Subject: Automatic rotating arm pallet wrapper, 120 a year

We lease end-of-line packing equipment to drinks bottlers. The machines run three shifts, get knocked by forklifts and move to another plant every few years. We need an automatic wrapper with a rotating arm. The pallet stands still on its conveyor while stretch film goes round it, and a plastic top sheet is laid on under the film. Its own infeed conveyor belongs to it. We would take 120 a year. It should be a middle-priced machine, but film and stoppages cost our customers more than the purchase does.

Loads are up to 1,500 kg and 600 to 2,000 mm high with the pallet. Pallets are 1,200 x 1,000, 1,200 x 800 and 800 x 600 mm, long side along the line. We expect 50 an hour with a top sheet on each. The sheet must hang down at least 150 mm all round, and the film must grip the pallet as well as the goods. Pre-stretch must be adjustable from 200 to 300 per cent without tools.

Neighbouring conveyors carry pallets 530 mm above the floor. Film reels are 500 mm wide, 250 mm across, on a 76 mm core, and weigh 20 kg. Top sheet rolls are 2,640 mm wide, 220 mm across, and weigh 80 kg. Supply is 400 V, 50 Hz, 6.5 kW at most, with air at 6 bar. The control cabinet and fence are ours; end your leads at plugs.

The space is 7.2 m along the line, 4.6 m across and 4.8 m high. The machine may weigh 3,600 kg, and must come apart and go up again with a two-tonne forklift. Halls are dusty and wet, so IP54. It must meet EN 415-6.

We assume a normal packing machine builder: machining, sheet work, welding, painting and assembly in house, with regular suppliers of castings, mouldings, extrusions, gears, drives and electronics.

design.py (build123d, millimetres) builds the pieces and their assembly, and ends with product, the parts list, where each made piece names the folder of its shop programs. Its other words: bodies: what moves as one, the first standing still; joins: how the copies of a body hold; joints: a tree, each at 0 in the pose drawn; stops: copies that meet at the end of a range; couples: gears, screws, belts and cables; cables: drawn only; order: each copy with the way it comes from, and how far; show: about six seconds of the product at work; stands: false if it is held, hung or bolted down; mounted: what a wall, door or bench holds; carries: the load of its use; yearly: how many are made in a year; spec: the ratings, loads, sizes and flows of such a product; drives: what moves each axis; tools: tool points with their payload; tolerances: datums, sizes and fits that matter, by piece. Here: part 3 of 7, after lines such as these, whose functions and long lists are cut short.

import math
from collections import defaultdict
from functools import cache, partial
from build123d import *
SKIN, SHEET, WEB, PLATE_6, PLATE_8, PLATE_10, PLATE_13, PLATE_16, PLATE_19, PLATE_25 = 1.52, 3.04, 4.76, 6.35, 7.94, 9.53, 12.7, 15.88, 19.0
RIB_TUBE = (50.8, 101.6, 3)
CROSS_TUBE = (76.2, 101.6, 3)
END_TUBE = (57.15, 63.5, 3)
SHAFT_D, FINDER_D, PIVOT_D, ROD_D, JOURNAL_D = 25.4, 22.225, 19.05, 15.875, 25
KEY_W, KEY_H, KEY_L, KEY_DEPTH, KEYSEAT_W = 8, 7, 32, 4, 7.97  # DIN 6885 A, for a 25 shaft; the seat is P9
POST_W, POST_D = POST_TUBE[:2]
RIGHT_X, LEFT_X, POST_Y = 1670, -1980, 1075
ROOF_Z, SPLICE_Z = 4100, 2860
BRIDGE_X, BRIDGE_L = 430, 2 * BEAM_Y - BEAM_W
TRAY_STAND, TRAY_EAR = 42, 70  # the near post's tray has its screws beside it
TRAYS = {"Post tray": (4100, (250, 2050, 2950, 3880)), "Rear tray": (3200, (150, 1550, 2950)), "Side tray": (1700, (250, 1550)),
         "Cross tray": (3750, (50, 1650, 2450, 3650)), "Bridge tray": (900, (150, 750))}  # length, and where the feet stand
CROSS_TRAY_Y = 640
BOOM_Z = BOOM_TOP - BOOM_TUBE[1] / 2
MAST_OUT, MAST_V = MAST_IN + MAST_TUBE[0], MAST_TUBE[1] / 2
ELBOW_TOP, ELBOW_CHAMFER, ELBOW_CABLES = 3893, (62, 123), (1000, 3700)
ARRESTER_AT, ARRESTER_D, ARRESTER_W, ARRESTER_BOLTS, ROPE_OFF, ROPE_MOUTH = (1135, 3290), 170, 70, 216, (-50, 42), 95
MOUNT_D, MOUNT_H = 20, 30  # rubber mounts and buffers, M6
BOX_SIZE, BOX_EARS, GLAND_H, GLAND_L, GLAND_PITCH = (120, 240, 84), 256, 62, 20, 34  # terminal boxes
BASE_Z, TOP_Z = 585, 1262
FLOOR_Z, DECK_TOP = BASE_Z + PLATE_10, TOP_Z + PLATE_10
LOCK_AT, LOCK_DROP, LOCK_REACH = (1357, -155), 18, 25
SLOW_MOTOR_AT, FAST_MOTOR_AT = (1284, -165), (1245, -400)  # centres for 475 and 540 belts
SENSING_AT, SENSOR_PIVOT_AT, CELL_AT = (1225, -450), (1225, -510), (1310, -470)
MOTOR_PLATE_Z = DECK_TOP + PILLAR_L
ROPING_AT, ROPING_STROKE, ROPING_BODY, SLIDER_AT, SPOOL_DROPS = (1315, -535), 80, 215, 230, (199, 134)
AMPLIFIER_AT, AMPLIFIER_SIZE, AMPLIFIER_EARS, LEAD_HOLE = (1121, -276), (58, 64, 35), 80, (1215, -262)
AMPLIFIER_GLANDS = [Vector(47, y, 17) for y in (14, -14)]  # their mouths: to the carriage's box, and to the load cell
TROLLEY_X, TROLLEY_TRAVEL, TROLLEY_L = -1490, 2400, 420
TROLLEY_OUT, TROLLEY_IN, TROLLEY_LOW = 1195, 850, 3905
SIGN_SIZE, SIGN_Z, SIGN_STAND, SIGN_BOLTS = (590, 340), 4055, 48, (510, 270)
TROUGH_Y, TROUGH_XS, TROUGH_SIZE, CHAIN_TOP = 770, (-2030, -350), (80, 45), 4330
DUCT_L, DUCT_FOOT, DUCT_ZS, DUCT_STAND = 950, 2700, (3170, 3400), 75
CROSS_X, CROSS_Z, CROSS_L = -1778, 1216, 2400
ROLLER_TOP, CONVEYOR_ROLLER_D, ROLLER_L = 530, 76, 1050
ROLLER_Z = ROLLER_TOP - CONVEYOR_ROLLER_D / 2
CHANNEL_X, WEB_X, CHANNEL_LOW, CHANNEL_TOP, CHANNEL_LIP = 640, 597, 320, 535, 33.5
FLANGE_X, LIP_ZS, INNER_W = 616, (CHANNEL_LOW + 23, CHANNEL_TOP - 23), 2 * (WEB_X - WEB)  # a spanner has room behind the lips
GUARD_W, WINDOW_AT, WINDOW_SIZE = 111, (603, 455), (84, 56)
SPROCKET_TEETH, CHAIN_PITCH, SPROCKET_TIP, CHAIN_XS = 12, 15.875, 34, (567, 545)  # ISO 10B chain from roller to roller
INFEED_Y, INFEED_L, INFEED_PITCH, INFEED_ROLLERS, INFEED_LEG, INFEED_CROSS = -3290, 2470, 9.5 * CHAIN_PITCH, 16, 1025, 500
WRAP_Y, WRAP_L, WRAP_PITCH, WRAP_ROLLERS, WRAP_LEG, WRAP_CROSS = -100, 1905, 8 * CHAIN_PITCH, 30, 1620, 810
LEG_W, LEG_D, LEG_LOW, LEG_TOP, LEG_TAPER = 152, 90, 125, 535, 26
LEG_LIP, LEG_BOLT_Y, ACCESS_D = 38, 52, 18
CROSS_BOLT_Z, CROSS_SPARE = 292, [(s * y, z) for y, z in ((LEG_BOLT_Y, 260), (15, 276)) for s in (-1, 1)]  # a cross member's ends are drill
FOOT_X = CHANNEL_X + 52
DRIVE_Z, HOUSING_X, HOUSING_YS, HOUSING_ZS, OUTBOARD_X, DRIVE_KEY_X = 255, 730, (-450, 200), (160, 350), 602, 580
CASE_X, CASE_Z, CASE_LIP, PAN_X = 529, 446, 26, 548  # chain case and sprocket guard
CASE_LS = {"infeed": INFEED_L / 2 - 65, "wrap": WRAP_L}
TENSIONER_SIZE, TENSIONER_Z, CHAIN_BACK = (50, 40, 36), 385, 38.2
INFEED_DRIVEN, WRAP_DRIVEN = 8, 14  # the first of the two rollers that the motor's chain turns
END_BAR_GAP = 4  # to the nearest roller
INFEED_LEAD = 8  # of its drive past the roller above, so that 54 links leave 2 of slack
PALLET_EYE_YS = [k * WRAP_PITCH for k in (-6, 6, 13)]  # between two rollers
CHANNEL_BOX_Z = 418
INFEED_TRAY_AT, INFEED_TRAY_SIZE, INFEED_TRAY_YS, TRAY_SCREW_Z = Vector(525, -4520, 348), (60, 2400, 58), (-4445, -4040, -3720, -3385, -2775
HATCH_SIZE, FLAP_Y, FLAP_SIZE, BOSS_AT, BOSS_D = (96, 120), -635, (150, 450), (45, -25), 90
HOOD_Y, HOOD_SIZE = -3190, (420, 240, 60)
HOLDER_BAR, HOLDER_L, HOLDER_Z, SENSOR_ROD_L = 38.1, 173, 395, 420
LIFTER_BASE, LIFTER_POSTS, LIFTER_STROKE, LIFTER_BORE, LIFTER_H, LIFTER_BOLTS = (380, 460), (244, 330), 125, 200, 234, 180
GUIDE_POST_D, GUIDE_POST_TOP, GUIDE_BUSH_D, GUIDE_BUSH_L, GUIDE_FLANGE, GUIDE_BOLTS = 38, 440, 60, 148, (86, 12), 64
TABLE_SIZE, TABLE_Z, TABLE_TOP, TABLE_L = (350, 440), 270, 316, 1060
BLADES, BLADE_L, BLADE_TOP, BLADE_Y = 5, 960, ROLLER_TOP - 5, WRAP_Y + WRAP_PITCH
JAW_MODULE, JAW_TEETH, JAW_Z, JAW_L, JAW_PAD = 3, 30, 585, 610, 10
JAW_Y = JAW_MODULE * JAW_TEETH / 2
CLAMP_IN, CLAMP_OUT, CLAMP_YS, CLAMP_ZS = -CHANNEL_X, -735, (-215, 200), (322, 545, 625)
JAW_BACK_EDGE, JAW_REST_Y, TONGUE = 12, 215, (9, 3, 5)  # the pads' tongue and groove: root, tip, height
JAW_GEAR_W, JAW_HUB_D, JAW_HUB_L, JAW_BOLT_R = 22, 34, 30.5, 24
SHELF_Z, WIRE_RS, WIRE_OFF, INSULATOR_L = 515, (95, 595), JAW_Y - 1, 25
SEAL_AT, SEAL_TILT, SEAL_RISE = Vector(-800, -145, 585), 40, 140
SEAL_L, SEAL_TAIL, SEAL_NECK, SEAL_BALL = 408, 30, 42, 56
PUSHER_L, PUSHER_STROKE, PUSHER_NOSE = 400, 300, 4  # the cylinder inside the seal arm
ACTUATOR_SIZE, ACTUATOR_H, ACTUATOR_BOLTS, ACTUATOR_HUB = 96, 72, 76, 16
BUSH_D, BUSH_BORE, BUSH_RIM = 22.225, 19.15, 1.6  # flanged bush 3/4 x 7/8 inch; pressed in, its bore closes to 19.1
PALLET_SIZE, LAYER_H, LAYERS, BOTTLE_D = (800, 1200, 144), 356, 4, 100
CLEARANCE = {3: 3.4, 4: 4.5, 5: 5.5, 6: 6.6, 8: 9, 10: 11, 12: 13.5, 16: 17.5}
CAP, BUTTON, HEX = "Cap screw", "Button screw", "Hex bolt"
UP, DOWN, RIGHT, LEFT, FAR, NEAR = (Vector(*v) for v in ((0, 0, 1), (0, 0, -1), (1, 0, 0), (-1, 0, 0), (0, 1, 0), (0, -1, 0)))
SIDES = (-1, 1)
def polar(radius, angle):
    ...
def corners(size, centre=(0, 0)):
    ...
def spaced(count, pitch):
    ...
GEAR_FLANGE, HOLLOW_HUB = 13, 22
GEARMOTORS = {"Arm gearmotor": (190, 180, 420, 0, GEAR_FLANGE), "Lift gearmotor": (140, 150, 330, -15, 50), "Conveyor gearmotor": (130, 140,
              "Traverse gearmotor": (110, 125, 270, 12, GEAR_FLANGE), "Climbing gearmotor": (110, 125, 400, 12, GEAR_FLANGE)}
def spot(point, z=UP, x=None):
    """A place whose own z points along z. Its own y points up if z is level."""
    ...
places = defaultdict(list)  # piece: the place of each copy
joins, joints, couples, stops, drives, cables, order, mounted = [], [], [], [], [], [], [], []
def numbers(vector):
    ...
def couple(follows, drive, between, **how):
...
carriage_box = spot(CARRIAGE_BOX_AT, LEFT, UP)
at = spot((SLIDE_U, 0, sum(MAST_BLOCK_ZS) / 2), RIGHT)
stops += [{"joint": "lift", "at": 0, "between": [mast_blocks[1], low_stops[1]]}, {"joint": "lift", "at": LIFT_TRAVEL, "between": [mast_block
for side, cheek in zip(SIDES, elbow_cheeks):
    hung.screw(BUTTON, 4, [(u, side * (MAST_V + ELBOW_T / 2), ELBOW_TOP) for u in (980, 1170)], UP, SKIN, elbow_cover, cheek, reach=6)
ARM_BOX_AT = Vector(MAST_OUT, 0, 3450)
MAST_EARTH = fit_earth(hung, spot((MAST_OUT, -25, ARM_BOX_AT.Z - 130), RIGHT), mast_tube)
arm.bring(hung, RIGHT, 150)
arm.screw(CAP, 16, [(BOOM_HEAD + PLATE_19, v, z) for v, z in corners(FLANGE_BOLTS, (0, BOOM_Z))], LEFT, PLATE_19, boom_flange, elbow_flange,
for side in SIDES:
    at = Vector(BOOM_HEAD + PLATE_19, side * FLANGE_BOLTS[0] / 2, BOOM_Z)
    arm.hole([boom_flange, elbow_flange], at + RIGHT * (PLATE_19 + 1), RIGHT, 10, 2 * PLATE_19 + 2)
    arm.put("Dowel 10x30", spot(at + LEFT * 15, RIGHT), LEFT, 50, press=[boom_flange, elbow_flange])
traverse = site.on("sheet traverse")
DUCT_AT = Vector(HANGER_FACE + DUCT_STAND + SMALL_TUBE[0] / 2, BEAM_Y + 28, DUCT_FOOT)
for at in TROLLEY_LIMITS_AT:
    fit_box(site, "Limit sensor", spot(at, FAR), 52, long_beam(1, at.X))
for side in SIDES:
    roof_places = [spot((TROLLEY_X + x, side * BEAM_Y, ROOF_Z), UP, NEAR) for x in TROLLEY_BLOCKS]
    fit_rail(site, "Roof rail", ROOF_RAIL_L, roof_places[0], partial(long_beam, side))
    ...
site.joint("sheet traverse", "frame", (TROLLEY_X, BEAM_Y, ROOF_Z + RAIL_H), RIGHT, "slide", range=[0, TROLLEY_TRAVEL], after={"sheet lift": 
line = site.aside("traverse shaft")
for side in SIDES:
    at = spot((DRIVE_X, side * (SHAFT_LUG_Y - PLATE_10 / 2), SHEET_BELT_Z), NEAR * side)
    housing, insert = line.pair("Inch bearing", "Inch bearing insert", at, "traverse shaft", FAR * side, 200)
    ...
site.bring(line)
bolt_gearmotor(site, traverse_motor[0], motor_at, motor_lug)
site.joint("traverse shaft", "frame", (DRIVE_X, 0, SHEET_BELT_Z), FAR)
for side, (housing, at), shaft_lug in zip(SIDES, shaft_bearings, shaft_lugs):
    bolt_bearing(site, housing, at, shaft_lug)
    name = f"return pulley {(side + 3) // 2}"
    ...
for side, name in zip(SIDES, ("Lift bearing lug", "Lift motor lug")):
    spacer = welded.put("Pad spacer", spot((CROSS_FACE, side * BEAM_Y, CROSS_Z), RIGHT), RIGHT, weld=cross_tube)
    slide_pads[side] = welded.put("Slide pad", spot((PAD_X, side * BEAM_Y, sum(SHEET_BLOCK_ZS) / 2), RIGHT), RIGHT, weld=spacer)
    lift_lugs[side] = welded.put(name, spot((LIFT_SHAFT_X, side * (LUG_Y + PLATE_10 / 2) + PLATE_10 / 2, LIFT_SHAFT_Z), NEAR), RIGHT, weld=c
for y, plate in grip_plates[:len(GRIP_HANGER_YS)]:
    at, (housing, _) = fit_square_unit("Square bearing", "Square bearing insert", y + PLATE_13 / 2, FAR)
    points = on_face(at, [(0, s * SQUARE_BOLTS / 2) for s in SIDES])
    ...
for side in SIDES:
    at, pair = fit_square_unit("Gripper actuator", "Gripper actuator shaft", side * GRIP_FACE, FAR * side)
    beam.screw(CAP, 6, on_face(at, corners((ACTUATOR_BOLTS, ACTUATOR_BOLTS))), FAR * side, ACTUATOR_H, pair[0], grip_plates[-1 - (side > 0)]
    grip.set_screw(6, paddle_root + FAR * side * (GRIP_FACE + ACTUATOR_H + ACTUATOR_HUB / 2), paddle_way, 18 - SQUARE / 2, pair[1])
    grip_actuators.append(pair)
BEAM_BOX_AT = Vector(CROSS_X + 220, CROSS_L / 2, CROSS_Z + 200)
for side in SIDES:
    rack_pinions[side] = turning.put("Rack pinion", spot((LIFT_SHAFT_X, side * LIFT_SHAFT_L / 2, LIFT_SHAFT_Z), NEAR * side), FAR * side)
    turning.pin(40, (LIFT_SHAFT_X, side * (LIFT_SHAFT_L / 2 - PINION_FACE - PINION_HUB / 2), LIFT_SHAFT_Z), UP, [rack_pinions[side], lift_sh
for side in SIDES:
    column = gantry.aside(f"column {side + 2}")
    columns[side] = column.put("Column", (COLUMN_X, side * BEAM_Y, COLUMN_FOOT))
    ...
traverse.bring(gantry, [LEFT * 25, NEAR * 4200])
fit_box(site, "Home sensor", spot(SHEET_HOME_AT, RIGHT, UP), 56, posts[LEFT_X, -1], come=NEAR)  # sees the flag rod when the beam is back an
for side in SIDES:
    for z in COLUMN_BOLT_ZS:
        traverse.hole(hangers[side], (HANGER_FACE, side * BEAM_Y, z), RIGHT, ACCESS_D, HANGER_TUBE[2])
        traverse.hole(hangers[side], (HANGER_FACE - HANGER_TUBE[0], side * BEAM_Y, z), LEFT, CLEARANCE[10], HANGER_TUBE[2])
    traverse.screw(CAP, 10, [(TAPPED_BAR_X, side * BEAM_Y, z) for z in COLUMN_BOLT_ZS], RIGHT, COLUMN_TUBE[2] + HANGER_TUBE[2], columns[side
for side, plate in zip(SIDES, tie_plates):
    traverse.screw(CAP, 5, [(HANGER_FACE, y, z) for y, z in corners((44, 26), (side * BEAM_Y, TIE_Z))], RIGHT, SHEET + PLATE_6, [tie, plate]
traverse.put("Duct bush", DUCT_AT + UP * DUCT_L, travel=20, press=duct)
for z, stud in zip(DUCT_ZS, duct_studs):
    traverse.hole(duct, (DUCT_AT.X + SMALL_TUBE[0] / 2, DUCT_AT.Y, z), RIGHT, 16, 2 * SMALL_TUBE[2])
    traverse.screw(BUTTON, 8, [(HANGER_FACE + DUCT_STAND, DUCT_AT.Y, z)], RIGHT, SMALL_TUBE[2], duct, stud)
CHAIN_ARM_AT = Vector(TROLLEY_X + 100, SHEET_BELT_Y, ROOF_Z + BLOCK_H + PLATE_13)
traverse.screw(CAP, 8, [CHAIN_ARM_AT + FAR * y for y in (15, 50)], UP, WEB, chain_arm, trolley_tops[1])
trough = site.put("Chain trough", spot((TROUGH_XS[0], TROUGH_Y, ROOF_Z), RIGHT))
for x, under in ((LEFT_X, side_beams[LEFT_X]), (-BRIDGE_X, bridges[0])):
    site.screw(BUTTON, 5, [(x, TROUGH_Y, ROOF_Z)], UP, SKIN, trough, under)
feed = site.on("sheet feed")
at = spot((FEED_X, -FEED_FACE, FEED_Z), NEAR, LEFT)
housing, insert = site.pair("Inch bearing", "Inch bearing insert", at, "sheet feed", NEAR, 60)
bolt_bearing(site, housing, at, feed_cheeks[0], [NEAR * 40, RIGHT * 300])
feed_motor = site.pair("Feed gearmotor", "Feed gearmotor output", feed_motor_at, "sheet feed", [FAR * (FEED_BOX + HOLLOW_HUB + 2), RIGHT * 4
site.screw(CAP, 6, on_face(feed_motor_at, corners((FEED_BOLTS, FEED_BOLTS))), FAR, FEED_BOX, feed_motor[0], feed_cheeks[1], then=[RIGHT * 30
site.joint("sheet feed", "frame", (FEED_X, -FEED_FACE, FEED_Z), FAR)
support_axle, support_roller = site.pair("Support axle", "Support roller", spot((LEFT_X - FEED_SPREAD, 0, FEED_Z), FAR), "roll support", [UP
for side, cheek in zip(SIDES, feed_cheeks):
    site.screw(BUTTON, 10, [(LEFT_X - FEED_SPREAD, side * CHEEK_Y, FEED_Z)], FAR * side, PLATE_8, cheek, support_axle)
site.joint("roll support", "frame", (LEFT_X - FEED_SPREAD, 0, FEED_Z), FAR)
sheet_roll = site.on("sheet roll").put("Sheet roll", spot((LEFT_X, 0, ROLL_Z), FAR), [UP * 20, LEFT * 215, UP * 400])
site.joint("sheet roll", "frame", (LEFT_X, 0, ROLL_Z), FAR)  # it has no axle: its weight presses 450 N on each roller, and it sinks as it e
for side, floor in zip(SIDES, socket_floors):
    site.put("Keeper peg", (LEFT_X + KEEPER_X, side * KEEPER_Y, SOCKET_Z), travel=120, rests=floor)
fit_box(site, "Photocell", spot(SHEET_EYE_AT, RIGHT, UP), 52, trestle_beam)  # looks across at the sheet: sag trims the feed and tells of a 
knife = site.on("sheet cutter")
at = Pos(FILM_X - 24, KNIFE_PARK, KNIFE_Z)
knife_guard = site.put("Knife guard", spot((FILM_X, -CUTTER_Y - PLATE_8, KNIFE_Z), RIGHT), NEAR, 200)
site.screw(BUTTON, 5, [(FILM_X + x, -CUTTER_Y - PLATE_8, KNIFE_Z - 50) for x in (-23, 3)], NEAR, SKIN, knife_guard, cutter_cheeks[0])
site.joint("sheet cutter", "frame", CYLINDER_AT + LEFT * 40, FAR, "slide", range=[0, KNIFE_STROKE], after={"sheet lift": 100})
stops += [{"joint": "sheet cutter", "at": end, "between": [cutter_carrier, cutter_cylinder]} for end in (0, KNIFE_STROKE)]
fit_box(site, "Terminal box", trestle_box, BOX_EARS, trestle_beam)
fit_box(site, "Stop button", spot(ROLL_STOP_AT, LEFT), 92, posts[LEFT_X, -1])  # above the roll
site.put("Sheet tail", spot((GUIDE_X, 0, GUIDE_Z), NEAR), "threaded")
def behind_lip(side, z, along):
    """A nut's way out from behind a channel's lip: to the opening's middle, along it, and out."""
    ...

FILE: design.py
def conveyor(name, at, channel_pieces, length, count, pitch, leg_y, cross_y, driven, lead=0, flanged=(), capped=False, eye_ys=()):
    """A roller conveyor with its chains and drive on its own +x side. With a lead it runs toward its own -y. Gives the unit, its channels and its rollers."""
    unit = site.aside(name, at=at)
    title = name.capitalize()
    channels = {}

    def channel(side, y):
        return channels[side, int(y > 0) if len(channel_pieces) > 1 else 0]

    crosses = {y: unit.put("Cross member", (0, y, CHANNEL_LOW)) for y in (leg_y, cross_y, -cross_y, -leg_y)}
    for side in SIDES:
        for y, z in CROSS_SPARE:
            unit.hole(crosses[leg_y], (side * CHANNEL_X, leg_y + y, z), RIGHT * side, CLEARANCE[10], WEB)
    for eye_y in eye_ys:
        fit_box(unit, "Photocell", Pos(0, eye_y, CHANNEL_LOW) * Rot(0, 0, 90), 52, crosses[min(crosses, key=lambda y: abs(y - eye_y))])
    for side in SIDES:
        side_frame = unit.aside(f"{name} channel {side}")
        for k, y in enumerate(spaced(len(channel_pieces), length)):
            at = spot((side * CHANNEL_X, y, CHANNEL_LOW), NEAR * side)
            channels[side, k] = side_frame.put(channel_pieces[::side][k], at, FAR, weld=[channels[side, 0]] if k else [])
            for end in SIDES if capped else ():
                side_frame.put("Channel cap", at * Pos(0, 0, end * (length + SHEET) / 2 - SHEET / 2), NEAR * side * end, weld=channels[side, k])
        unit.bring(side_frame)
        for y, cross in crosses.items():
            unit.bolt([(side * FLANGE_X, y + s * 35, CHANNEL_LOW) for s in SIDES], DOWN, WEB, [cross, channel(side, y)], [UP * 80, RIGHT * side * 200])

    # A case in two lengths shuts the chains in from inside and below
    for letter, middle in zip("AB", spaced(2, CASE_LS[name])):
        case = unit.put(f"{title} chain case {letter}", spot((INNER_W / 2, middle, CASE_Z), NEAR), LEFT)
        unit.screw(BUTTON, 5, [(INNER_W / 2, middle + y, CASE_Z - 16) for y in spaced(4, (CASE_LS[name] - 250) / 3)], LEFT, SKIN, case, channel(1, middle), reach=4)

    rollers, ys = [], spaced(count, pitch)
    for k, y in enumerate(ys):
        body, kind = f"{name} roller {k + 1}", "Flanged" if k in flanged else "Conveyor"
        axle, roller = unit.pair(f"{kind} roller axle", f"{kind} roller", spot((0, y, ROLLER_Z), RIGHT), body)
        rollers.append((body, roller))
        for side in SIDES:
            unit.screw(BUTTON, 10, [(side * INNER_W / 2, y, ROLLER_Z)], RIGHT * side, WEB, channel(side, y), axle, reach=14)
        unit.joint(body, "frame", (0, y, ROLLER_Z), LEFT)
    drive_y = ys[driven] + lead

    housing = unit.aside(f"{name} drive housing", at=Pos(HOUSING_X, drive_y, 0))
    wall = housing.put("Drive housing", (0, 0, DRIVE_Z))
    shelf = housing.put("Housing lid", (0, 0, CHANNEL_LOW - PLATE_6), LEFT, weld=wall)
    at = spot((OUTBOARD_X - HOUSING_X, 0, DRIVE_Z), RIGHT)
    hanger = housing.put("Bearing hanger", at, DOWN, weld=shelf)
    outboard = fit_bearing(housing, at * Pos(0, 0, PLATE_10), f"{name} drive", hanger, DOWN)
    unit.bring(housing, DOWN)
    for y in (drive_y - 380, drive_y - 235, drive_y - 90):
        unit.bolt([(FLANGE_X, y, CHANNEL_LOW)], DOWN, PLATE_6, [shelf, channel(1, y)], [UP * 80, RIGHT * 300])
    face = spot((HOUSING_X, drive_y, DRIVE_Z), RIGHT)
    motor = fit_gearmotor(unit, "Conveyor gearmotor", face, f"{name} drive", wall)
    outside = GEAR_FLANGE + GEARMOTORS["Conveyor gearmotor"][0]
    cap = unit.put("Shaft cap", face * Pos(0, 0, outside), RIGHT)
    unit.screw(CAP, 5, on_face(face, [(s * 48, 0) for s in SIDES], outside), RIGHT, 3, cap, motor[0], reach=7)
    turning = unit.on(f"{name} drive")
    lock_bearing(turning, outboard, spot((OUTBOARD_X + PLATE_10, drive_y, DRIVE_Z), RIGHT))
    turning.put("Key 8x7x32", spot((DRIVE_KEY_X, drive_y + JOURNAL_D / 2 - KEY_DEPTH, DRIVE_Z), FAR, UP), FAR, 10, press=motor[1])
    sprocket = turning.put("Drive sprocket", spot((CHAIN_XS[0], drive_y, DRIVE_Z), RIGHT), LEFT)
    turning.set_screw(6, (CHAIN_XS[0] + 20, drive_y, DRIVE_Z - JOURNAL_D / 2), DOWN, 9.5, sprocket)
    unit.joint(f"{name} drive", "frame", (HOUSING_X, drive_y, DRIVE_Z), LEFT)
    drive(f"{name} drive", motor, 70, 130, 336)

    # The motor's chain turns two rollers, and each roller its neighbour
    chain = unit.put(f"{title} drive chain", spot((CHAIN_XS[0], drive_y, DRIVE_Z), RIGHT), "threaded")
    for body, roller in rollers[driven:driven + 2]:
        couple(body, f"{name} drive", [roller, sprocket], belt=chain)
    for k, source in [(k, k - 1) for k in range(driven + 2, count)] + [(k, k + 1) for k in range(driven - 1, -1, -1)]:
        first = min(k, source)
        chain = unit.put(f"{title} chain", spot((CHAIN_XS[(first - driven) % 2], ys[first], ROLLER_Z), RIGHT), "threaded")
        couple(rollers[k][0], rollers[source][0], [rollers[k][1], rollers[source][1]], belt=chain)

    # A sprung shoe presses on the drive chain's slack run, and a pan closes the housing round the sprocket
    run = Vector(0, (pitch if lead else 0) - lead, ROLLER_Z - DRIVE_Z).normalized()
    outward = run.cross(RIGHT) * (1 if lead else -1)
    at = spot(Vector(INNER_W / 2, drive_y, DRIVE_Z) + run * (TENSIONER_Z - DRIVE_Z) / run.Z + outward * CHAIN_BACK, LEFT, outward)
    tensioner = unit.put("Chain tensioner", at, LEFT)
    unit.screw(CAP, 5, on_face(at, [(38, s * 11) for s in SIDES]), LEFT, TENSIONER_SIZE[2] - 10, tensioner, channel(1, Plane(at).origin.Y + outward.Y * 38), reach=4)
    pan = unit.aside(f"{name} sprocket guard", at=Pos(PAN_X, drive_y, HOUSING_ZS[0]))
    pan_floor = pan.put("Guard floor", (0, 0, -SKIN))
    pan.put("Sprocket guard", (0, 0, 0), weld=pan_floor)
    unit.bring(pan, DOWN)
    middle = PLATE_8 / 2
    edge = [(HOUSING_X - middle, y) for y in (HOUSING_YS[0] + 60, HOUSING_YS[1] - 60)] + [(CHANNEL_X + 20, y) for y in (HOUSING_YS[0] + middle, HOUSING_YS[1] - middle)]
    unit.screw(BUTTON, 4, [(x, drive_y + y, HOUSING_ZS[0]) for x, y in edge], DOWN, SKIN, pan_floor, wall, reach=6)
    for (side, k), under in channels.items():
        middle = spaced(len(channel_pieces), length)[k]
        guard = unit.put(f"{title} guard", spot((side * CHANNEL_X, middle, CHANNEL_TOP), UP, RIGHT * side))
        unit.screw(BUTTON, 5, [(side * FLANGE_X, middle + y, CHANNEL_TOP) for y in spaced(4, (length - 60) / 3)], UP, SKIN, guard, under)

    for y in (-leg_y, leg_y):
        for side in SIDES:
            leg = unit.aside(f"{name} leg {side} {y}", at=spot((side * CHANNEL_X, y, LEG_LOW), UP, RIGHT * side))
            shell = leg.put("Leg", (0, 0, 0))
            leg.put("Leg cap", (0, 0, LEG_TOP - LEG_LOW), weld=shell)
            pad = leg.put("Leg pad", (FOOT_X - CHANNEL_X, 0, 0), DOWN, weld=shell)
            leg.tap(pad, (FOOT_X - CHANNEL_X, 0, 0), DOWN, 20, PLATE_19)
            mounted.append(leg.put("Levelling foot", (FOOT_X - CHANNEL_X, 0, -LEG_LOW), DOWN, 100))
            leg.put("Nut M20", (FOOT_X - CHANNEL_X, 0, PLATE_19), travel=60)
            unit.bring(leg, RIGHT * side)
            for z, under in ((LIP_ZS[0], channel(side, y)), (LIP_ZS[1], channel(side, y)), (CROSS_BOLT_Z, crosses[y])):
                points = [Vector(side * CHANNEL_X, y + s * LEG_BOLT_Y, z) for s in SIDES]
                for point in points:
                    unit.hole(shell, point + RIGHT * side * LEG_D, RIGHT * side, ACCESS_D, WEB)
                way_out = behind_lip(side, z, -math.copysign(200, y)) if z > CHANNEL_LOW else [DOWN * 150]
                unit.bolt(points, RIGHT * side, WEB, [shell, under], way_out, CAP, [RIGHT * side * LEG_D])
    return unit, channel, [roller for _, roller in rollers]


def fit_holder(point, way, across, into):
    """A rod holder on a channel's web; gives the holder and the middle of its cross hole."""
    holder = site.put("Rod holder", spot(point, way, across), way)
    site.screw(CAP, 10, [point], -way, WEB, into, holder, reach=15)
    return holder, Vector(point) + way * (HOLDER_L - 20)


infeed, infeed_channel, _ = conveyor("infeed", Pos(0, INFEED_Y, 0) * Rot(0, 0, 180), ["Infeed channel"], INFEED_L, INFEED_ROLLERS, INFEED_PITCH, INFEED_LEG, INFEED_CROSS, INFEED_DRIVEN, INFEED_LEAD, range(1, 14, 2), capped=True)
END_BAR_Z, END_BAR_L = ROLLER_TOP - 2 - END_TUBE[1] / 2, INNER_W - 2 * PLATE_6
for end, piece in zip(SIDES, ("Red bar", "End bar")):
    y = end * (((INFEED_ROLLERS - 1) * INFEED_PITCH + CONVEYOR_ROLLER_D + END_TUBE[0]) / 2 + END_BAR_GAP)
    bar = infeed.aside(piece.lower())
    tube_copy = bar.put(piece, spot((-END_BAR_L / 2, y, END_BAR_Z), RIGHT))
    plates = [bar.put("Bar plate", spot((side * END_BAR_L / 2, y, END_BAR_Z), RIGHT * side), RIGHT * side, weld=tube_copy) for side in SIDES]
    infeed.bring(bar, FAR * end)
    for side, plate in zip(SIDES, plates):
        infeed.screw(BUTTON, 6, [(side * INNER_W / 2, y + s * 13, END_BAR_Z - 10) for s in SIDES], RIGHT * side, WEB, infeed_channel(side, y), plate)
site.bring(infeed, NEAR, 1000)

# A cable tray runs inside the right channel, on a row of screws; one of them also holds a hatch. The left channel's window, which lies over the chain, is shut
infeed_tray = site.put("Infeed tray", INFEED_TRAY_AT, NEAR, INFEED_L + 100)
HATCH_Y = INFEED_TRAY_YS[3]
hatch = site.put("Hatch", spot((WEB_X, HATCH_Y, CHANNEL_BOX_Z), RIGHT), RIGHT)
for y in INFEED_TRAY_YS:
    over = [hatch] * (y == HATCH_Y)
    site.screw(BUTTON, 8, [(INNER_W / 2, y, TRAY_SCREW_Z)], RIGHT, WEB + SKIN * len(over), [infeed_channel(-1, 0), *over], infeed_tray, reach=9.5)
at = spot((-WEB_X, INFEED_Y - WINDOW_AT[0], WINDOW_AT[1]), LEFT)
window_cover = site.put("Window cover", at, LEFT)
site.screw(BUTTON, 4, on_face(at, [(s * (WINDOW_SIZE[0] / 2 + 12), 0) for s in SIDES]), LEFT, SKIN, window_cover, infeed_channel(1, 0))

# The lifter raises the pallet 120, so that the film laps it by 150 and the rope lies under its deck boards
lifter = site.aside("pallet lifter")
table = lifter.on("pallet lifter")
lifter_base = lifter.put("Lifter base", (0, 0, 0))
mounted.append(lifter_base)
lifter_cylinder, lifter_rod = lifter.pair("Lifter cylinder", "Lifter rod", (0, 0, PLATE_13), "pallet lifter")
lifter.screw(CAP, 12, [(x, y, PLATE_13) for x, y in corners((LIFTER_BOLTS, LIFTER_BOLTS))], UP, 18, lifter_cylinder, lifter_base, reach=11)
for at in corners(LIFTER_POSTS):
    post = lifter.put("Guide post", (*at, PLATE_13))
    lifter.screw(CAP, 10, [(x, y, PLATE_13) for x, y in corners((GUIDE_BOLTS, GUIDE_BOLTS), at)], UP, GUIDE_FLANGE[1], post, lifter_base)
frame = table.aside("lifter table")
table_plate = frame.put("Table plate", (0, 0, TABLE_Z))
table_tubes = [frame.put("Table tube", spot((side * (TABLE_SIZE[0] + RIB_TUBE[0]) / 2, BLADE_Y + TABLE_L / 2, TABLE_TOP - RIB_TUBE[1] / 2), NEAR), RIGHT * side, weld=table_plate) for side in SIDES]
blades = [frame.put("Lifter blade", spot((0, BLADE_Y + y + PLATE_6 / 2, TABLE_TOP), NEAR), weld=table_tubes) for y in spaced(BLADES, 2 * WRAP_PITCH)]
table.bring(frame)
for at in corners(LIFTER_POSTS):
    guide_bush = table.put("Guide bush", (*at, TABLE_Z + PLATE_16), travel=320)
    table.screw(CAP, 10, [(x, y, TABLE_Z + PLATE_16) for x, y in corners((GUIDE_BOLTS, GUIDE_BOLTS), at)], UP, GUIDE_FLANGE[1], guide_bush, table_plate, reach=12)
table.screw(CAP, 16, [(0, 0, TABLE_Z)], UP, PLATE_16, table_plate, lifter_rod, reach=18)
site.bring(lifter, FAR, 3000)
site.joint("pallet lifter", "frame", (LIFTER_POSTS[0] / 2, LIFTER_POSTS[1] / 2, TABLE_Z - 50), UP, "slide", range=[0, LIFTER_STROKE])
stops += [{"joint": "pallet lifter", "at": end, "between": [lifter_rod, lifter_cylinder]} for end in (0, LIFTER_STROKE)]
drive("pallet lifter", [lifter_cylinder, lifter_rod], 17000, 18800, 60)

# Each side of the wrapping conveyor is butt-welded from two channels, since the brake takes only 3000
wrap, wrap_channel, wrap_rollers = conveyor("wrap", Pos(0, WRAP_Y, 0), ["Wrap channel A", "Wrap channel B"], WRAP_L, WRAP_ROLLERS, WRAP_PITCH, WRAP_LEG, WRAP_CROSS, WRAP_DRIVEN, eye_ys=PALLET_EYE_YS)
LIFTER_Y = -1060
lifter_cheek = wrap.put("Lifter cheek", spot((CHANNEL_X, LIFTER_Y, CHANNEL_LOW), RIGHT), RIGHT)
wrap.bolt([(CHANNEL_X, LIFTER_Y + y, LIP_ZS[0]) for y in spaced(3, 120)], RIGHT, PLATE_10, [lifter_cheek, wrap_channel(1, LIFTER_Y)], [UP * 135, RIGHT * 250])
at = spot((CHANNEL_X + PLATE_10, LIFTER_Y + BOSS_AT[0], CHANNEL_LOW + BOSS_AT[1]), RIGHT)
wrap.screw(BUTTON, 6, on_face(at, [polar(BOSS_D / 2 - 11, a) for a in (90, 210, 330)]), RIGHT, PLATE_6, wrap.put("Cheek cover", at, RIGHT), lifter_cheek, reach=7)
flap = wrap.put("Drive flap", spot((CHANNEL_X, FLAP_Y - WRAP_Y, CHANNEL_TOP), NEAR), RIGHT)
wrap.screw(BUTTON, 5, [(CHANNEL_X, FLAP_Y - WRAP_Y + y, LIP_ZS[1]) for y in spaced(3, 190)], RIGHT, SKIN, flap, wrap_channel(1, -1))
LIFTER_VALVE_AT = Vector(CHANNEL_X, WRAP_Y + LIFTER_Y - 75, 260)
fit_box(wrap, "Lifter valve", spot(LIFTER_VALVE_AT - FAR * WRAP_Y, LEFT, UP), 106, lifter_cheek)

# ---------------------------------------------------------------- film clamp and seal arm
#
# The arm wraps clockwise, seen from above, and stops with the film running from the load's near left corner across the clamp.
# The jaws rise and crimp it between tongue and groove, the seal arm presses the strand onto the load and spot-welds it, and the wire on the near jaw cuts it.
# The wire stands in line with the pads' faces, so the strand stays bent over it on loads of every width. The pallet is lowered after the cut.

clamp = wrap.aside("clamp unit", at=Pos(0, -WRAP_Y, 0))
bracket = clamp.aside("clamp bracket")
clamp_back = bracket.put("Clamp back", spot((CLAMP_IN - PLATE_10, 0, JAW_Z), RIGHT))
clamp_shelf = bracket.put("Clamp shelf", (CLAMP_IN - PLATE_10, 0, SHELF_Z - PLATE_10), LEFT, weld=clamp_back)
clamp_front = bracket.put("Clamp front", spot((CLAMP_OUT, 0, JAW_Z), RIGHT), weld=clamp_shelf)
seal_way = UP.rotate(Axis.Y, -SEAL_TILT)
seal_base = spot(SEAL_AT - seal_way * SEAL_RISE, seal_way, FAR.cross(seal_way))
seal_bracket = bracket.put("Seal bracket", seal_base, LEFT, weld=clamp_back)
JAW_X = CLAMP_IN - PLATE_10 - BUSH_RIM - 0.2
rests_at = [Vector(JAW_X - PLATE_19 / 2, side * JAW_REST_Y, JAW_Z - JAW_BACK_EDGE - MOUNT_H) for side in SIDES]
rest_lugs = [bracket.put("Rest lug", at + DOWN * PLATE_10, LEFT, weld=clamp_back) for at in rests_at]
clamp.bring(bracket)
buffers = [fit_stud(clamp, "Rubber buffer", 6, 8, at, UP, lug) for at, lug in zip(rests_at, rest_lugs)]
JAW_SHAFT_LS = (CLAMP_IN - CLAMP_OUT, CLAMP_IN - CLAMP_OUT + ACTUATOR_H + ACTUATOR_HUB)
jaw_gears = []
WIRE_FEET = [Vector(JAW_X, -JAW_Y - r, JAW_Z + WIRE_OFF) for r in WIRE_RS]
for side, name, shaft_piece in zip(SIDES, ("counter jaw", "clamp"), ("Jaw pin", "Jaw shaft")):
    y = side * JAW_Y
    clamp.put("Short bush", spot((CLAMP_IN - PLATE_10, y, JAW_Z), LEFT), LEFT, 15, press=clamp_back)
    clamp.put("Short bush", spot((CLAMP_OUT + PLATE_10, y, JAW_Z), RIGHT), RIGHT, 15, press=clamp_front)
    moving = clamp.aside(name + " with gear", name)
    jaw = moving.put("Clamp jaw" if side > 0 else "Wire jaw", spot((JAW_X - PLATE_19 / 2 - side * PLATE_19 / 2, y, JAW_Z), RIGHT * side))
    moving.put("Jaw pad" if side > 0 else "Grooved pad", (JAW_X - PLATE_19 / 2, y + side * sum(WIRE_RS) / 2, JAW_Z + JAW_Y - JAW_PAD), glue=jaw)
    jaw_gears.append(moving.put("Jaw gear", spot((JAW_X - PLATE_19, y, JAW_Z), LEFT) * Rot(0, 0, 90 / JAW_TEETH), LEFT))
    moving.screw(CAP, 6, [(JAW_X - PLATE_19, y, JAW_Z + s * JAW_BOLT_R) for s in SIDES], LEFT, JAW_GEAR_W, jaw_gears[-1], jaw, reach=12)
    for foot in WIRE_FEET if side < 0 else ():
        moving.tap(jaw, foot, RIGHT, 6, 8)
        moving.put("Wire insulator", spot(foot, RIGHT), RIGHT, 30)
    clamp.bring(moving, [FAR * side * 15, UP * 400])
    jaw_shaft = clamp.on(name).put(shaft_piece, spot((CLAMP_IN, y, JAW_Z), LEFT), LEFT, 200)
    clamp.on(name).pin(32, (JAW_X - PLATE_19 - JAW_GEAR_W - 20, y, JAW_Z), UP, [jaw_gears[-1], jaw_shaft])
    clamp.joint(name, "frame", (JAW_X, y, JAW_Z), RIGHT * side, range=[0, 90])
    stops.append({"joint": name, "at": 0, "between": [jaw, buffers[side > 0]]})
couple("counter jaw", "clamp", jaw_gears, ratio=1)
drive("clamp", fit_actuator(clamp, spot((CLAMP_OUT, JAW_Y, JAW_Z), LEFT), "clamp", clamp_front, jaw_shaft), 40, 40, 90)  # its stop is set past 90, so the pads press

# The seal arm's axis leans, so that the arm lies under the film and rises to it as it swings in.
# Where the load is too narrow to end its swing, a cylinder inside it pushes the head on, as far as x = -190
seal_actuator = fit_actuator(clamp, seal_base, "seal arm", seal_bracket)
sealer = clamp.aside("seal arm", "seal arm", seal_base * Pos(0, 0, SEAL_RISE))
SEAL_POST_L, SEAL_END = SEAL_RISE - END_TUBE[1] / 2 - 2, SEAL_L + PLATE_6 + PUSHER_NOSE
seal_tube = sealer.put("Seal arm", spot((0, SEAL_TAIL, 0), NEAR))
seal_post = sealer.put("Seal post", spot((0, 0, -END_TUBE[1] / 2), DOWN), DOWN, weld=seal_tube)
at = spot((0, -SEAL_L, 0), NEAR)
seal_plate = sealer.put("Seal plate", at, NEAR, weld=seal_tube)
pusher, pusher_rod = sealer.pair("Seal cylinder", "Seal rod", at, "seal pusher", FAR, PUSHER_L + 60)
sealer.screw(BUTTON, 5, on_face(at, [(s * 13, s * 13) for s in SIDES]), NEAR, PLATE_6, seal_plate, pusher, reach=7)
fit_stud(sealer.on("seal pusher"), "Seal head", 6, 7, (0, -SEAL_END, 0), NEAR, pusher_rod)
clamp.bring(sealer, seal_way)
pin_actuator(clamp.on("seal arm"), seal_actuator, seal_base, seal_post)
clamp.joint("seal arm", "frame", seal_base.position + seal_way * ACTUATOR_H, seal_way, range=[0, 90], after={"clamp": 90})  # the load ends its swing sooner
drive("seal arm", seal_actuator, 40, 40, 90)
sealer.joint("seal pusher", "seal arm", (0, -SEAL_L, 0), NEAR, "slide", range=[0, PUSHER_STROKE])
stops += [{"joint": "seal pusher", "at": end, "between": [pusher_rod, pusher]} for end in (0, PUSHER_STROKE)]
drive("seal pusher", [pusher, pusher_rod], 60, 70, 200)
wrap.bring(clamp, LEFT)
for end, y in zip(SIDES, (CLAMP_YS[0] - 20, CLAMP_YS[1] + 20)):
    for z in LIP_ZS:
        wrap.bolt([(CLAMP_IN, y - WRAP_Y, z)], LEFT, PLATE_10, [clamp_back, wrap_channel(-1, y - WRAP_Y)], behind_lip(-1, z, end * 70))
CLAMP_BOX_AT = Vector(-WEB_X, -480, CHANNEL_BOX_Z)
clamp_box = spot(CLAMP_BOX_AT, LEFT, UP)
fit_box(wrap, "Terminal box", Pos(0, -WRAP_Y, 0) * clamp_box, BOX_EARS, wrap_channel(-1, CLAMP_BOX_AT.Y - WRAP_Y))
WRAP_EARTH = fit_earth(wrap, spot(CLAMP_BOX_AT + NEAR * (WRAP_Y + 240), LEFT, UP), wrap_channel(-1, CLAMP_BOX_AT.Y - WRAP_Y))
site.bring(wrap, [UP * 290, FAR * 4000])


photocells = []
for y, into in ((-2440, infeed_channel(-1, 0)), (-1610, wrap_channel(1, -1))):
    holder, eye = fit_holder((WEB_X, y, HOLDER_Z), RIGHT, FAR, into)
    site.put("Sensor rod", spot(eye + NEAR * 30, FAR), FAR, 100)
    site.set_screw(8, eye + RIGHT * ROD_D / 2, RIGHT, 20 - ROD_D / 2, holder)
    eye += FAR * 330
    cross_clamp = site.put("Cross clamp", spot(eye + LEFT * 20, RIGHT), FAR)
    site.set_screw(8, eye + LEFT * ROD_D / 2, LEFT, 20 - ROD_D / 2, cross_clamp)
    eye += RIGHT * 24
    rod = site.put("Sensor rod", (eye.X, eye.Y, 570 - SENSOR_ROD_L), travel=300)
    site.set_screw(8, eye + RIGHT * ROD_D / 2, RIGHT, 20 - ROD_D / 2, cross_clamp)
    photocells.append(Vector(eye.X, eye.Y, 572))
    site.put("Hooded photocell", spot(photocells[-1], UP, LEFT), clamp=rod)
# The reflectors answer the muting sensors of the fence's light barrier, which stands apart
for y, piece in ((-2390, "Reflector"), (-2160, "Reflector"), (-2105, None)):
    holder, eye = fit_holder((-WEB_X, y, HOLDER_Z), LEFT, UP, infeed_channel(1, 0))
    rod = site.put("Sensor rod", eye + DOWN * 30, travel=100)
    site.set_screw(8, eye + LEFT * ROD_D / 2, LEFT, 20 - ROD_D / 2, holder)
    if piece:
        site.put(piece, spot(eye + UP * (SENSOR_ROD_L - 45), UP, (RIGHT + NEAR).normalized()), clamp=rod)
HOOD_Z = CHANNEL_TOP - 2 - HOOD_SIZE[1]
hood_box = spot((WEB_X, HOOD_Y, CHANNEL_BOX_Z), RIGHT, UP)
fit_box(site, "Terminal box", hood_box, BOX_EARS, infeed_channel(-1, 0))
INFEED_EARTH = fit_earth(site, spot((WEB_X, HOOD_Y + 240, HOLDER_Z), RIGHT, UP), infeed_channel(-1, 0))
INFEED_STOP_AT = Vector(-WEB_X, -4060, 400)
fit_box(site, "Stop button", spot(INFEED_STOP_AT, LEFT, UP), 92, infeed_channel(1, 0))
hood = site.aside("hood", at=Pos(CHANNEL_X, HOOD_Y, HOOD_Z))
hood_wall = hood.put("Hood", (0, 0, 0))
hood.put("Hood lid", (0, 0, HOOD_SIZE[1]), weld=hood_wall)
site.bring(hood, RIGHT)
site.screw(BUTTON, 5, [(CHANNEL_X, HOOD_Y + s * (HOOD_SIZE[0] / 2 + 15), z) for s in SIDES for z in LIP_ZS], RIGHT, SKIN, hood_wall, infeed_channel(-1, 0))

# ---------------------------------------------------------------- trays, valves and the connector box

POST_FACE, POST_TRAY_X = POST_Y + POST_D / 2, RIGHT_X - 22
for piece, at, under in (
    ("Post tray", spot((POST_TRAY_X, -POST_FACE, 80), NEAR), [posts[RIGHT_X, -1]] * 2 + [heads[RIGHT_X, -1]] * 2),
    ("Rear tray", spot((LEFT_X, POST_FACE, 970), FAR), [posts[LEFT_X, 1]] * 2 + [heads[LEFT_X, 1]]),
    ("Side tray", Pos(RIGHT_X, -1120, ROOF_Z), [side_beams[RIGHT_X]] * 2),
    ("Cross tray", spot((LEFT_X - 50, CROSS_TRAY_Y, ROOF_Z), UP, NEAR), [side_beams[LEFT_X], *bridges, side_beams[RIGHT_X]]),
    ("Bridge tray", Pos(BRIDGE_X, -320, ROOF_Z), [bridges[1]] * 2),
):
    tray = site.put(piece, at, Plane(at).z_dir)
    for y, into in zip(TRAYS[piece][1], under):
        site.screw(BUTTON, 5, on_face(at, [(x, y) for x in ((0, TRAY_EAR) if piece == "Post tray" else (0,))]), Plane(at).z_dir, 3, tray, into)
VALVES_AT, AIR_UNIT_AT = Vector(RIGHT_X - POST_W / 2, -POST_Y - 52, 1510), Vector(RIGHT_X - POST_W / 2, -POST_Y + 48, 1510)
fit_box(site, "Valve block", spot(VALVES_AT, LEFT), 320, posts[RIGHT_X, -1])
fit_box(site, "Air unit", spot(AIR_UNIT_AT, LEFT), 240, posts[RIGHT_X, -1])
CONNECTORS_AT = Vector(RIGHT_X - 12, -POST_Y + POST_D / 2, 420)  # with the stop button behind the near post
fit_box(site, "Connector box", spot(CONNECTORS_AT, FAR), 336, posts[RIGHT_X, -1])
PORTAL_EARTH = fit_earth(site, spot(CONNECTORS_AT + Vector(45, 0, 260), FAR, RIGHT), posts[RIGHT_X, -1])
STOP_AT = Vector(CONNECTORS_AT.X, CONNECTORS_AT.Y, 1200)
fit_box(site, "Stop button", spot(STOP_AT, FAR), 92, posts[RIGHT_X, -1])

# ---------------------------------------------------------------- the load

load = site.on("pallet", Pos(0, 0, ROLLER_TOP))
below = load.put("Pallet", (0, 0, 0), NEAR, 2000)
for k in range(LAYERS):
    below = load.put("Bottle layer", (0, 0, PALLET_SIZE[2] + k * LAYER_H), NEAR, 2000, rests=below)
load.joint("pallet", "pallet lifter", (0, 0, 0), FAR, "slide", range=[0, 2500], comes_out=True, lifts_off=True)


# ---------------------------------------------------------------- cables and air tubes
#
# The cabinet and the fence stand apart; every lead ends at the connector box's two keyed plugs.
# Rails: 400 V 3~ 50 Hz, 16 A, from the cabinet's isolator and breakers; 24 V DC, 10 A, from its fused power supply; 24 V AC, 8 A, and 7 V AC, 3 A, from
# two fused windings of its heater transformer; air at 6 bar, 500 l/min at the most, from the air unit. Portal, mast and both conveyors each have an earth wire on a screw of their own.
# A terminal box has a partition: motor and heater cores lie on one side of it, signals and the field bus module on the other. A bus module alone takes only signals.
#
#   load                         driver or input                       cable
#   arm motor 2.2 kW, brake      inverter 5.5 A, 11 A peak; relay      4G1.5 + 2 pairs, with the encoder's pairs; trays
#   lift motor 0.75 kW, brake    inverter 2.3 A; relay; field bus      4G1.5 + pairs; slip ring, boom, elbow
#   stretch motors 2 x 0.55 kW   two inverters 1.7 A; field bus        4G1.5 + pairs each; slip ring, spiral cable, carriage box
#   traverse motor, brake        inverter 1.2 A; relay; field bus      4G1.5 + pairs; side tray
#   climbing motor, brake        inverter 1.7 A; relay; field bus      4G1.5 + pairs; both cable chains
#   conveyor motors 2 x 0.55 kW  two inverters 1.7 A                   4G1.5 each; rear tray, trestle box, conveyor box
#   feed motor 90 W, encoder     inverter 0.6 A, geared to the climb   4G0.75 + pairs; rear tray, trestle box
#   seal head 6 A                solid-state relay on 24 V AC          2 x 1.5; trestle box, conveyor box, clamp box; thermostat and thermal fuse in the head
#   hot wire 2.2 A               solid-state relay on 7 V AC           2 x 1.5; the same way. 14 W can hold it at only 270 C, under the film's 350, even if the relay sticks
#   both heaters                 two safety contactors in series       a current monitor drops them when a relay conducts unbidden
#   load cell                    sealed amplifier on 24 V; 0 to 5 V in 4 x 0.25 screened; carriage box
#   air drives, nip strip        own valve, 0.1 A, and reed switches   6 x 0.25 and one tube each; the nearest box
#   branch valves, dump valve    24 V outputs, 0.1 A each              25 x 0.25; on the post
#   door lock, arrester switch   safe inputs on the field bus          8 x 0.25, 4 x 0.34; carriage box, mast module
#   three stop buttons, fence,   safety relay, two channels            4 x 0.75; with door and arrester they take the torque off all nine inverters, set the brakes,
#   barrier                                                            open the heaters' contactors and dump the air; check valves then hold lifter and jaws where they are
#

LEAD, TUBE, EARTH = "black rubber", "#1f62c4 plastic", "#9bb82a plastic"


def cable(d, finish, *legs):
    """Within a leg the corners are rounded; between two legs the cable hangs free."""
    through = []
    for body, points in legs:
        runs = [b - a for a, b in zip(points, points[1:])]
        for k, run in enumerate(runs):
            way, bend = run.normalized(), min(4 * d, 0.45 * run.length)
            through.append([body, numbers(points[k] + way * bend * (k > 0)), numbers(way)])
            through.append([body, numbers(points[k + 1] - way * bend * (k < len(runs) - 1)), numbers(way)])
    cables.append({"d": d, "finish": finish, "through": through})


def gland(piece, number, side, unit=site):
    """The last two corners of a lead that enters a gear motor's terminal box from that side."""
    box, d, length, offset, neck = GEARMOTORS[piece]
    at = unit.at.inverse() * places[piece][number - 1] * Pos(box / 2 - 8 + 0.38 * length, offset, neck + (box + d) / 2 + 16)
    return [(at * Pos(0, side * (0.28 * d + out), 0)).position for out in (70, -2)]


# A terminal box's glands: mouth, way out and size. 0 to 6 stand in a row on one side, 7 and 8 on one end, 9 and 10 on the other
GLANDS = [(Vector(-BOX_SIZE[0] / 2 - GLAND_L, y, GLAND_H), LEFT, 33 if abs(y) > 100 else 26) for y in spaced(7, GLAND_PITCH)]
GLANDS += [(Vector(x, side * (BOX_SIZE[1] / 2 + GLAND_L), GLAND_H), FAR * side, 36) for side in SIDES for x in (-30, 30)]


def from_box(at, k, out=40):
    """The first two corners of a lead that leaves a terminal box by that gland."""
    mouth, way, _ = GLANDS[k]
    return [(at * Pos(mouth + way * reach)).position for reach in (-2, out)]


BOX_FOOT = CONNECTORS_AT + Vector(0, 30, -158)
POST_LANE, ROOF_LANE = -POST_FACE - TRAY_STAND - 14, ROOF_Z + TRAY_STAND + 13


def to_post_tray(lane):
    """From the connector box, round the post's foot and into its tray. lane: the place across the tray."""
    x, round_x = BOX_FOOT.X + lane, RIGHT_X - POST_W / 2 - 60 - lane / 2
    return [(x, BOX_FOOT.Y, BOX_FOOT.Z), (x, BOX_FOOT.Y, 90 - lane), (round_x, BOX_FOOT.Y, 90 - lane), (round_x, POST_LANE, 40), (POST_TRAY_X + lane, POST_LANE, 40)]


def to_roof(lane, start=None):
    x = POST_TRAY_X + lane
    return [*(start or to_post_tray(lane)), (x, POST_LANE, ROOF_Z + 135), (RIGHT_X + lane, -1120, ROOF_Z + 135), (RIGHT_X + lane, -1000, ROOF_LANE)]


def to_cross_tray(lane, start=None):
    x, y = RIGHT_X + lane, CROSS_TRAY_Y + lane
    return [*to_roof(lane, start), (x, 420, ROOF_LANE), (x, 540, ROOF_Z + 120), (x - 40, y, ROOF_Z + 120), (RIGHT_X - 200, y, ROOF_LANE)]


def to_bridge(lane, start=None):
    x, y = BRIDGE_X + lane, CROSS_TRAY_Y + lane
    return [*to_cross_tray(lane, start), (x + 200, y, ROOF_LANE), (x, y, ROOF_Z + 120), (x, 540, ROOF_Z + 120), (x, 420, ROOF_LANE)]


def from_valves(k, lane):
    """An air tube's bow from the valve block into the post's tray."""
    start = VALVES_AT + Vector(-30, -40, -130 + 24 * k)
    return [start, start + NEAR * 150, (POST_TRAY_X + lane, POST_LANE - 75, start.Z - 60), (POST_TRAY_X + lane, POST_LANE - 20, start.Z - 260)]


def rising(k, lane):
    """An air tube from the valve block up the post's tray."""
    start = VALVES_AT + Vector(-30, -40, 30 + 24 * k)
    return [start, start + NEAR * 140, (POST_TRAY_X + lane, POST_LANE - 70, start.Z + 40), (POST_TRAY_X + lane, POST_LANE, start.Z + 260)]


# Portal: arm motor, slip ring, home sensor, traverse motor, valves and stop button
end = gland("Arm gearmotor", 1, -1)
cable(13, LEAD, site.leg(*to_bridge(-28), (BRIDGE_X - 28, end[0].Y + 160, ROOF_LANE), (BRIDGE_X - 28, end[0].Y, ROOF_Z + 125), *end))
for d, finish, lane, start in ((16, LEAD, -15, None), (8, TUBE, 28, rising(0, 28))):
    x, z = -20 + lane, SLIP_Z + 70
    cable(d, finish, site.leg(*to_bridge(lane, start), (BRIDGE_X + lane, -370, ROOF_LANE), (x, -370, ROOF_LANE), (x, -200, z), (x, -math.sqrt(70 ** 2 - x * x), z)))
cable(5, LEAD, site.leg(*to_cross_tray(-5), (-150, CROSS_TRAY_Y - 5, ROOF_LANE), (-220, CROSS_TRAY_Y - 5, ROOF_Z + 120), (HOME_HOLE.X, 540, ROOF_Z + 120), (HOME_HOLE.X, HOME_HOLE.Y, ROOF_Z + 120),
                        HOME_HOLE + DOWN * 40, HOME_AT + Vector(-12, 18, -40)))
end = gland("Traverse gearmotor", 1, -1)
cable(11, LEAD, site.leg(*to_roof(-39), (RIGHT_X - 39, -800, ROOF_LANE), (RIGHT_X - 39, -700, ROOF_Z + 120), (end[0].X, end[0].Y, ROOF_Z + 120), end[1]))
cable(9, LEAD, site.leg(BOX_FOOT + Vector(-30, 0, 316), BOX_FOOT + Vector(-30, 0, 480), (VALVES_AT.X - 20, BOX_FOOT.Y, 850), (VALVES_AT.X - 20, VALVES_AT.Y, 1100), VALVES_AT + Vector(-20, 0, -150)))
cable(5, EARTH, site.leg(BOX_FOOT + Vector(45, 0, 316), BOX_FOOT + Vector(45, 0, 350), PORTAL_EARTH + DOWN * 20, PORTAL_EARTH))
cable(5, LEAD, site.leg(VALVES_AT + Vector(-20, 40, 0), AIR_UNIT_AT + Vector(-20, -32, 0)))
cable(7, LEAD, site.leg(BOX_FOOT + Vector(25, 0, 316), STOP_AT + Vector(25, 30, -36)))
cable(10, TUBE, site.leg(AIR_UNIT_AT + Vector(-42, 0, 100), AIR_UNIT_AT + Vector(-42, 0, 210), VALVES_AT + Vector(-30, 0, 210), VALVES_AT + Vector(-30, 0, 150)))
cable(10, TUBE, site.leg(AIR_UNIT_AT + Vector(-42, 0, -100), (AIR_UNIT_AT.X - 42, AIR_UNIT_AT.Y, 700), (AIR_UNIT_AT.X - 42, BOX_FOOT.Y, 520), BOX_FOOT + Vector(-50, 0, 258)))

for k in range(3):  # to couplings for the pressure plate and other options
    lane = -30 + 24 * k
    x, y = POST_TRAY_X + lane, POST_LANE - 20
    cable(8, TUBE, site.leg(*from_valves(k, lane), (x, y, 620), (x - 10, y - 70 + 12 * k, 380), (x, y, 150), *to_post_tray(lane)[::-1]))

# Arm: from the slip ring's rotor down the hub's pipe, along the boom and out at the elbow
lift = arm.on("lift")
ROTOR_TOP, ELBOW_Z = SLIP_Z + SLIP_H + 20, ELBOW_CABLES[1]


def to_elbow(angle, r):
    u, v = polar(r, angle)
    return [(*polar(32, angle), ROTOR_TOP), (*polar(70, angle), ROTOR_TOP + 90), (u, v, ROTOR_TOP + 110), (u, v, BOOM_Z - 30 + u), (ELBOW_CABLES[0] - v - 20, v, BOOM_Z - 30 + u),
            (ELBOW_CABLES[0] - v, 20, ELBOW_Z + u), (ELBOW_CABLES[0] - v, 114, ELBOW_Z + u)]


end = gland("Lift gearmotor", 1, -1, arm)
cable(11, LEAD, arm.leg(*to_elbow(0, 13), (ELBOW_CABLES[0] - 40, 125, end[0].Z - 20), end[0] + DOWN * 20, end[1]))
cable(6, LEAD, arm.leg(*to_elbow(270, 14), (1100, 114, 3560), (MAST_OUT + 18, 100, 3560), ARM_BOX_AT + Vector(18, 18, 110), ARM_BOX_AT + Vector(18, 18, 50)))
cable(5, EARTH, arm.leg(ARM_BOX_AT + Vector(10, -18, -48), ARM_BOX_AT + Vector(10, -18, -75)), ("arm", [MAST_EARTH + UP * 10, MAST_EARTH]))
for k, at in enumerate(LIMITS_AT):
    u, v = MAST_OUT - 18 - 8 * k, at.Y + 7
    cable(5, LEAD, arm.leg(ARM_BOX_AT + Vector(10 + 12 * k, 18, -48), ARM_BOX_AT + Vector(10 + 12 * k, 18, -90), (MAST_OUT + 8, v, 3330), (u, v, 3280), (u, v, at.Z), (at.X + 12, v, at.Z)))
ROPE_TOP = Vector(ANCHOR_AT.X, ANCHOR_AT.Y, ARRESTER_AT[1] - ROPE_MOUTH + 2)
cable(5, LEAD, arm.leg(ARM_BOX_AT + Vector(28, 0, -48), ARM_BOX_AT + Vector(28, 0, -100), (MAST_OUT + 28, 110, ARRESTER_AT[1]), (ARRESTER_AT[0] + ARRESTER_D / 2 - 2, 110, ARRESTER_AT[1])))
cable(5, "steel", arm.leg(ROPE_TOP, ROPE_TOP + DOWN * 30), lift.leg(ANCHOR_AT + UP * 90, ANCHOR_AT + UP * 52))  # the arrester's rope, which its drum keeps taut

ROPING_TEE = (1180, -530, 1195)
cable(16, LEAD, arm.leg(*to_elbow(180, 10), (1000, 175, 3600), (1000, 175, 3480)), lift.leg((1000, 225, 1150), (1000, 225, 1030), *from_box(carriage_box, 6, 230)[::-1]))
cable(8, TUBE, arm.leg(*to_elbow(90, 14), (975, 200, 3600), (975, 200, 3480)), lift.leg((975, 200, 1300), (975, 200, 1200), (1038, 80, 1200), (1038, -200, 1200), (1075, -430, 1195), ROPING_TEE))

# Carriage: from its box to the motors, the amplifier, the door's lock and the roping cylinders
MOTOR_BOX_Z = MOTOR_PLATE_Z + PLATE_6 + 180
for k, (u, v) in enumerate((SLOW_MOTOR_AT, FAST_MOTOR_AT)):
    start, z = from_box(carriage_box, 8 - k, 60 + 30 * k), MOTOR_BOX_Z - 15 * k
    cable(11, LEAD, lift.leg(*start, (start[1].X, start[1].Y, z), (1080, v, z), (u - 106, v, z)))
start = from_box(carriage_box, 0)

box_lead, cell_lead = (Vector(*AMPLIFIER_AT, DECK_TOP) + mouth for mouth in AMPLIFIER_GLANDS)
cable(6, LEAD, lift.leg(*start, (start[1].X, LEAD_HOLE[1], start[1].Z), (start[1].X, LEAD_HOLE[1], LID_Z + 45), (*LEAD_HOLE, LID_Z + 45), (*LEAD_HOLE, box_lead.Z), box_lead + LEFT * 2))
cable(4, LEAD, lift.leg(cell_lead + LEFT * 2, cell_lead + RIGHT * 30, (1260, -400, cell_lead.Z), (CELL_AT[0], -420, DECK_TOP + 8), (CELL_AT[0], CELL_AT[1] + 14, DECK_TOP + 8)))


def under_top(k, v=-200):
    start = from_box(carriage_box, k, 18 + 8 * k)
    return [*start, (1036, start[1].Y - 20, start[1].Z), (1036, v, start[1].Z)]


cable(5, LEAD, lift.leg(*under_top(1, -140), (1260, -140, TOP_Z - 26), (1290, -125, TOP_Z - 26), (LOCK_AT[0] - 13, -140, TOP_Z - 26)))
cable(5, LEAD, lift.leg(*under_top(2), EYE_AT + Vector(-9, 0, -34)))
for k, z in ((1, TOP_Z - 35), (2, FLOOR_Z + 35)):
    for d, finish, aside, start in ((6, TUBE, -8, [ROPING_TEE]), (5, LEAD, 8, [*under_top(2 + k), (1075, -430, 1195 + 7 * k), (1180, -530, 1195 + 7 * k)])):
        u = ROPING_AT[0] + aside
        cable(d, finish, lift.leg(*start, (1255, -545, 1195), (1285, -582, 1195 - 8 * k), (u, -582, z), (u, ROPING_AT[1] - 19, z)))

# Top sheet unit: a cable chain on the roof, the duct, and a hanging chain to the gripper beam.
beam_body = site.on("sheet lift")
CHAIN_LOW, CHAIN_HIGH, CHAIN_D = ROOF_Z + SKIN + 17, CHAIN_TOP - 17, 32
for d, finish, lane, start in ((16, LEAD, 5, None), (8, TUBE, 42, rising(1, 42))):
    y = CROSS_TRAY_Y + lane
    cable(d, finish, site.leg(*to_cross_tray(lane, start), (100, y, ROOF_LANE), (-20, y, ROOF_Z + 120), (-140, TROUGH_Y, ROOF_Z + 120), (-260, TROUGH_Y, CHAIN_LOW), (TROUGH_XS[1] - 20, TROUGH_Y, CHAIN_LOW)))
cable(CHAIN_D, LEAD, site.leg((TROUGH_XS[1] - 20, TROUGH_Y, CHAIN_LOW), (TROUGH_XS[1] - 120, TROUGH_Y, CHAIN_LOW)),
      traverse.leg((CHAIN_ARM_AT.X - 100, TROUGH_Y, CHAIN_LOW), (CHAIN_ARM_AT.X - 290, TROUGH_Y, CHAIN_LOW), (CHAIN_ARM_AT.X - 290, TROUGH_Y, CHAIN_HIGH), (CHAIN_ARM_AT.X + 25, TROUGH_Y, CHAIN_HIGH)))
DROP_X, DROP_Y = TROLLEY_X + SIGN_SIZE[0] / 2 + 25, TROLLEY_OUT + 30
cable(20, LEAD, traverse.leg((CHAIN_ARM_AT.X + 25, TROUGH_Y, CHAIN_HIGH), (DROP_X, TROUGH_Y, CHAIN_HIGH), (DROP_X, DROP_Y, ROOF_Z + 140), (DROP_X, DROP_Y, TROLLEY_LOW - 40), DUCT_AT + UP * (DUCT_L + 110), DUCT_AT + UP * 40))
BEAM_LANE, BEAM_TOP = BEAM_BOX_AT.Y - 21, CROSS_Z + CROSS_TUBE[1] / 2 + 6
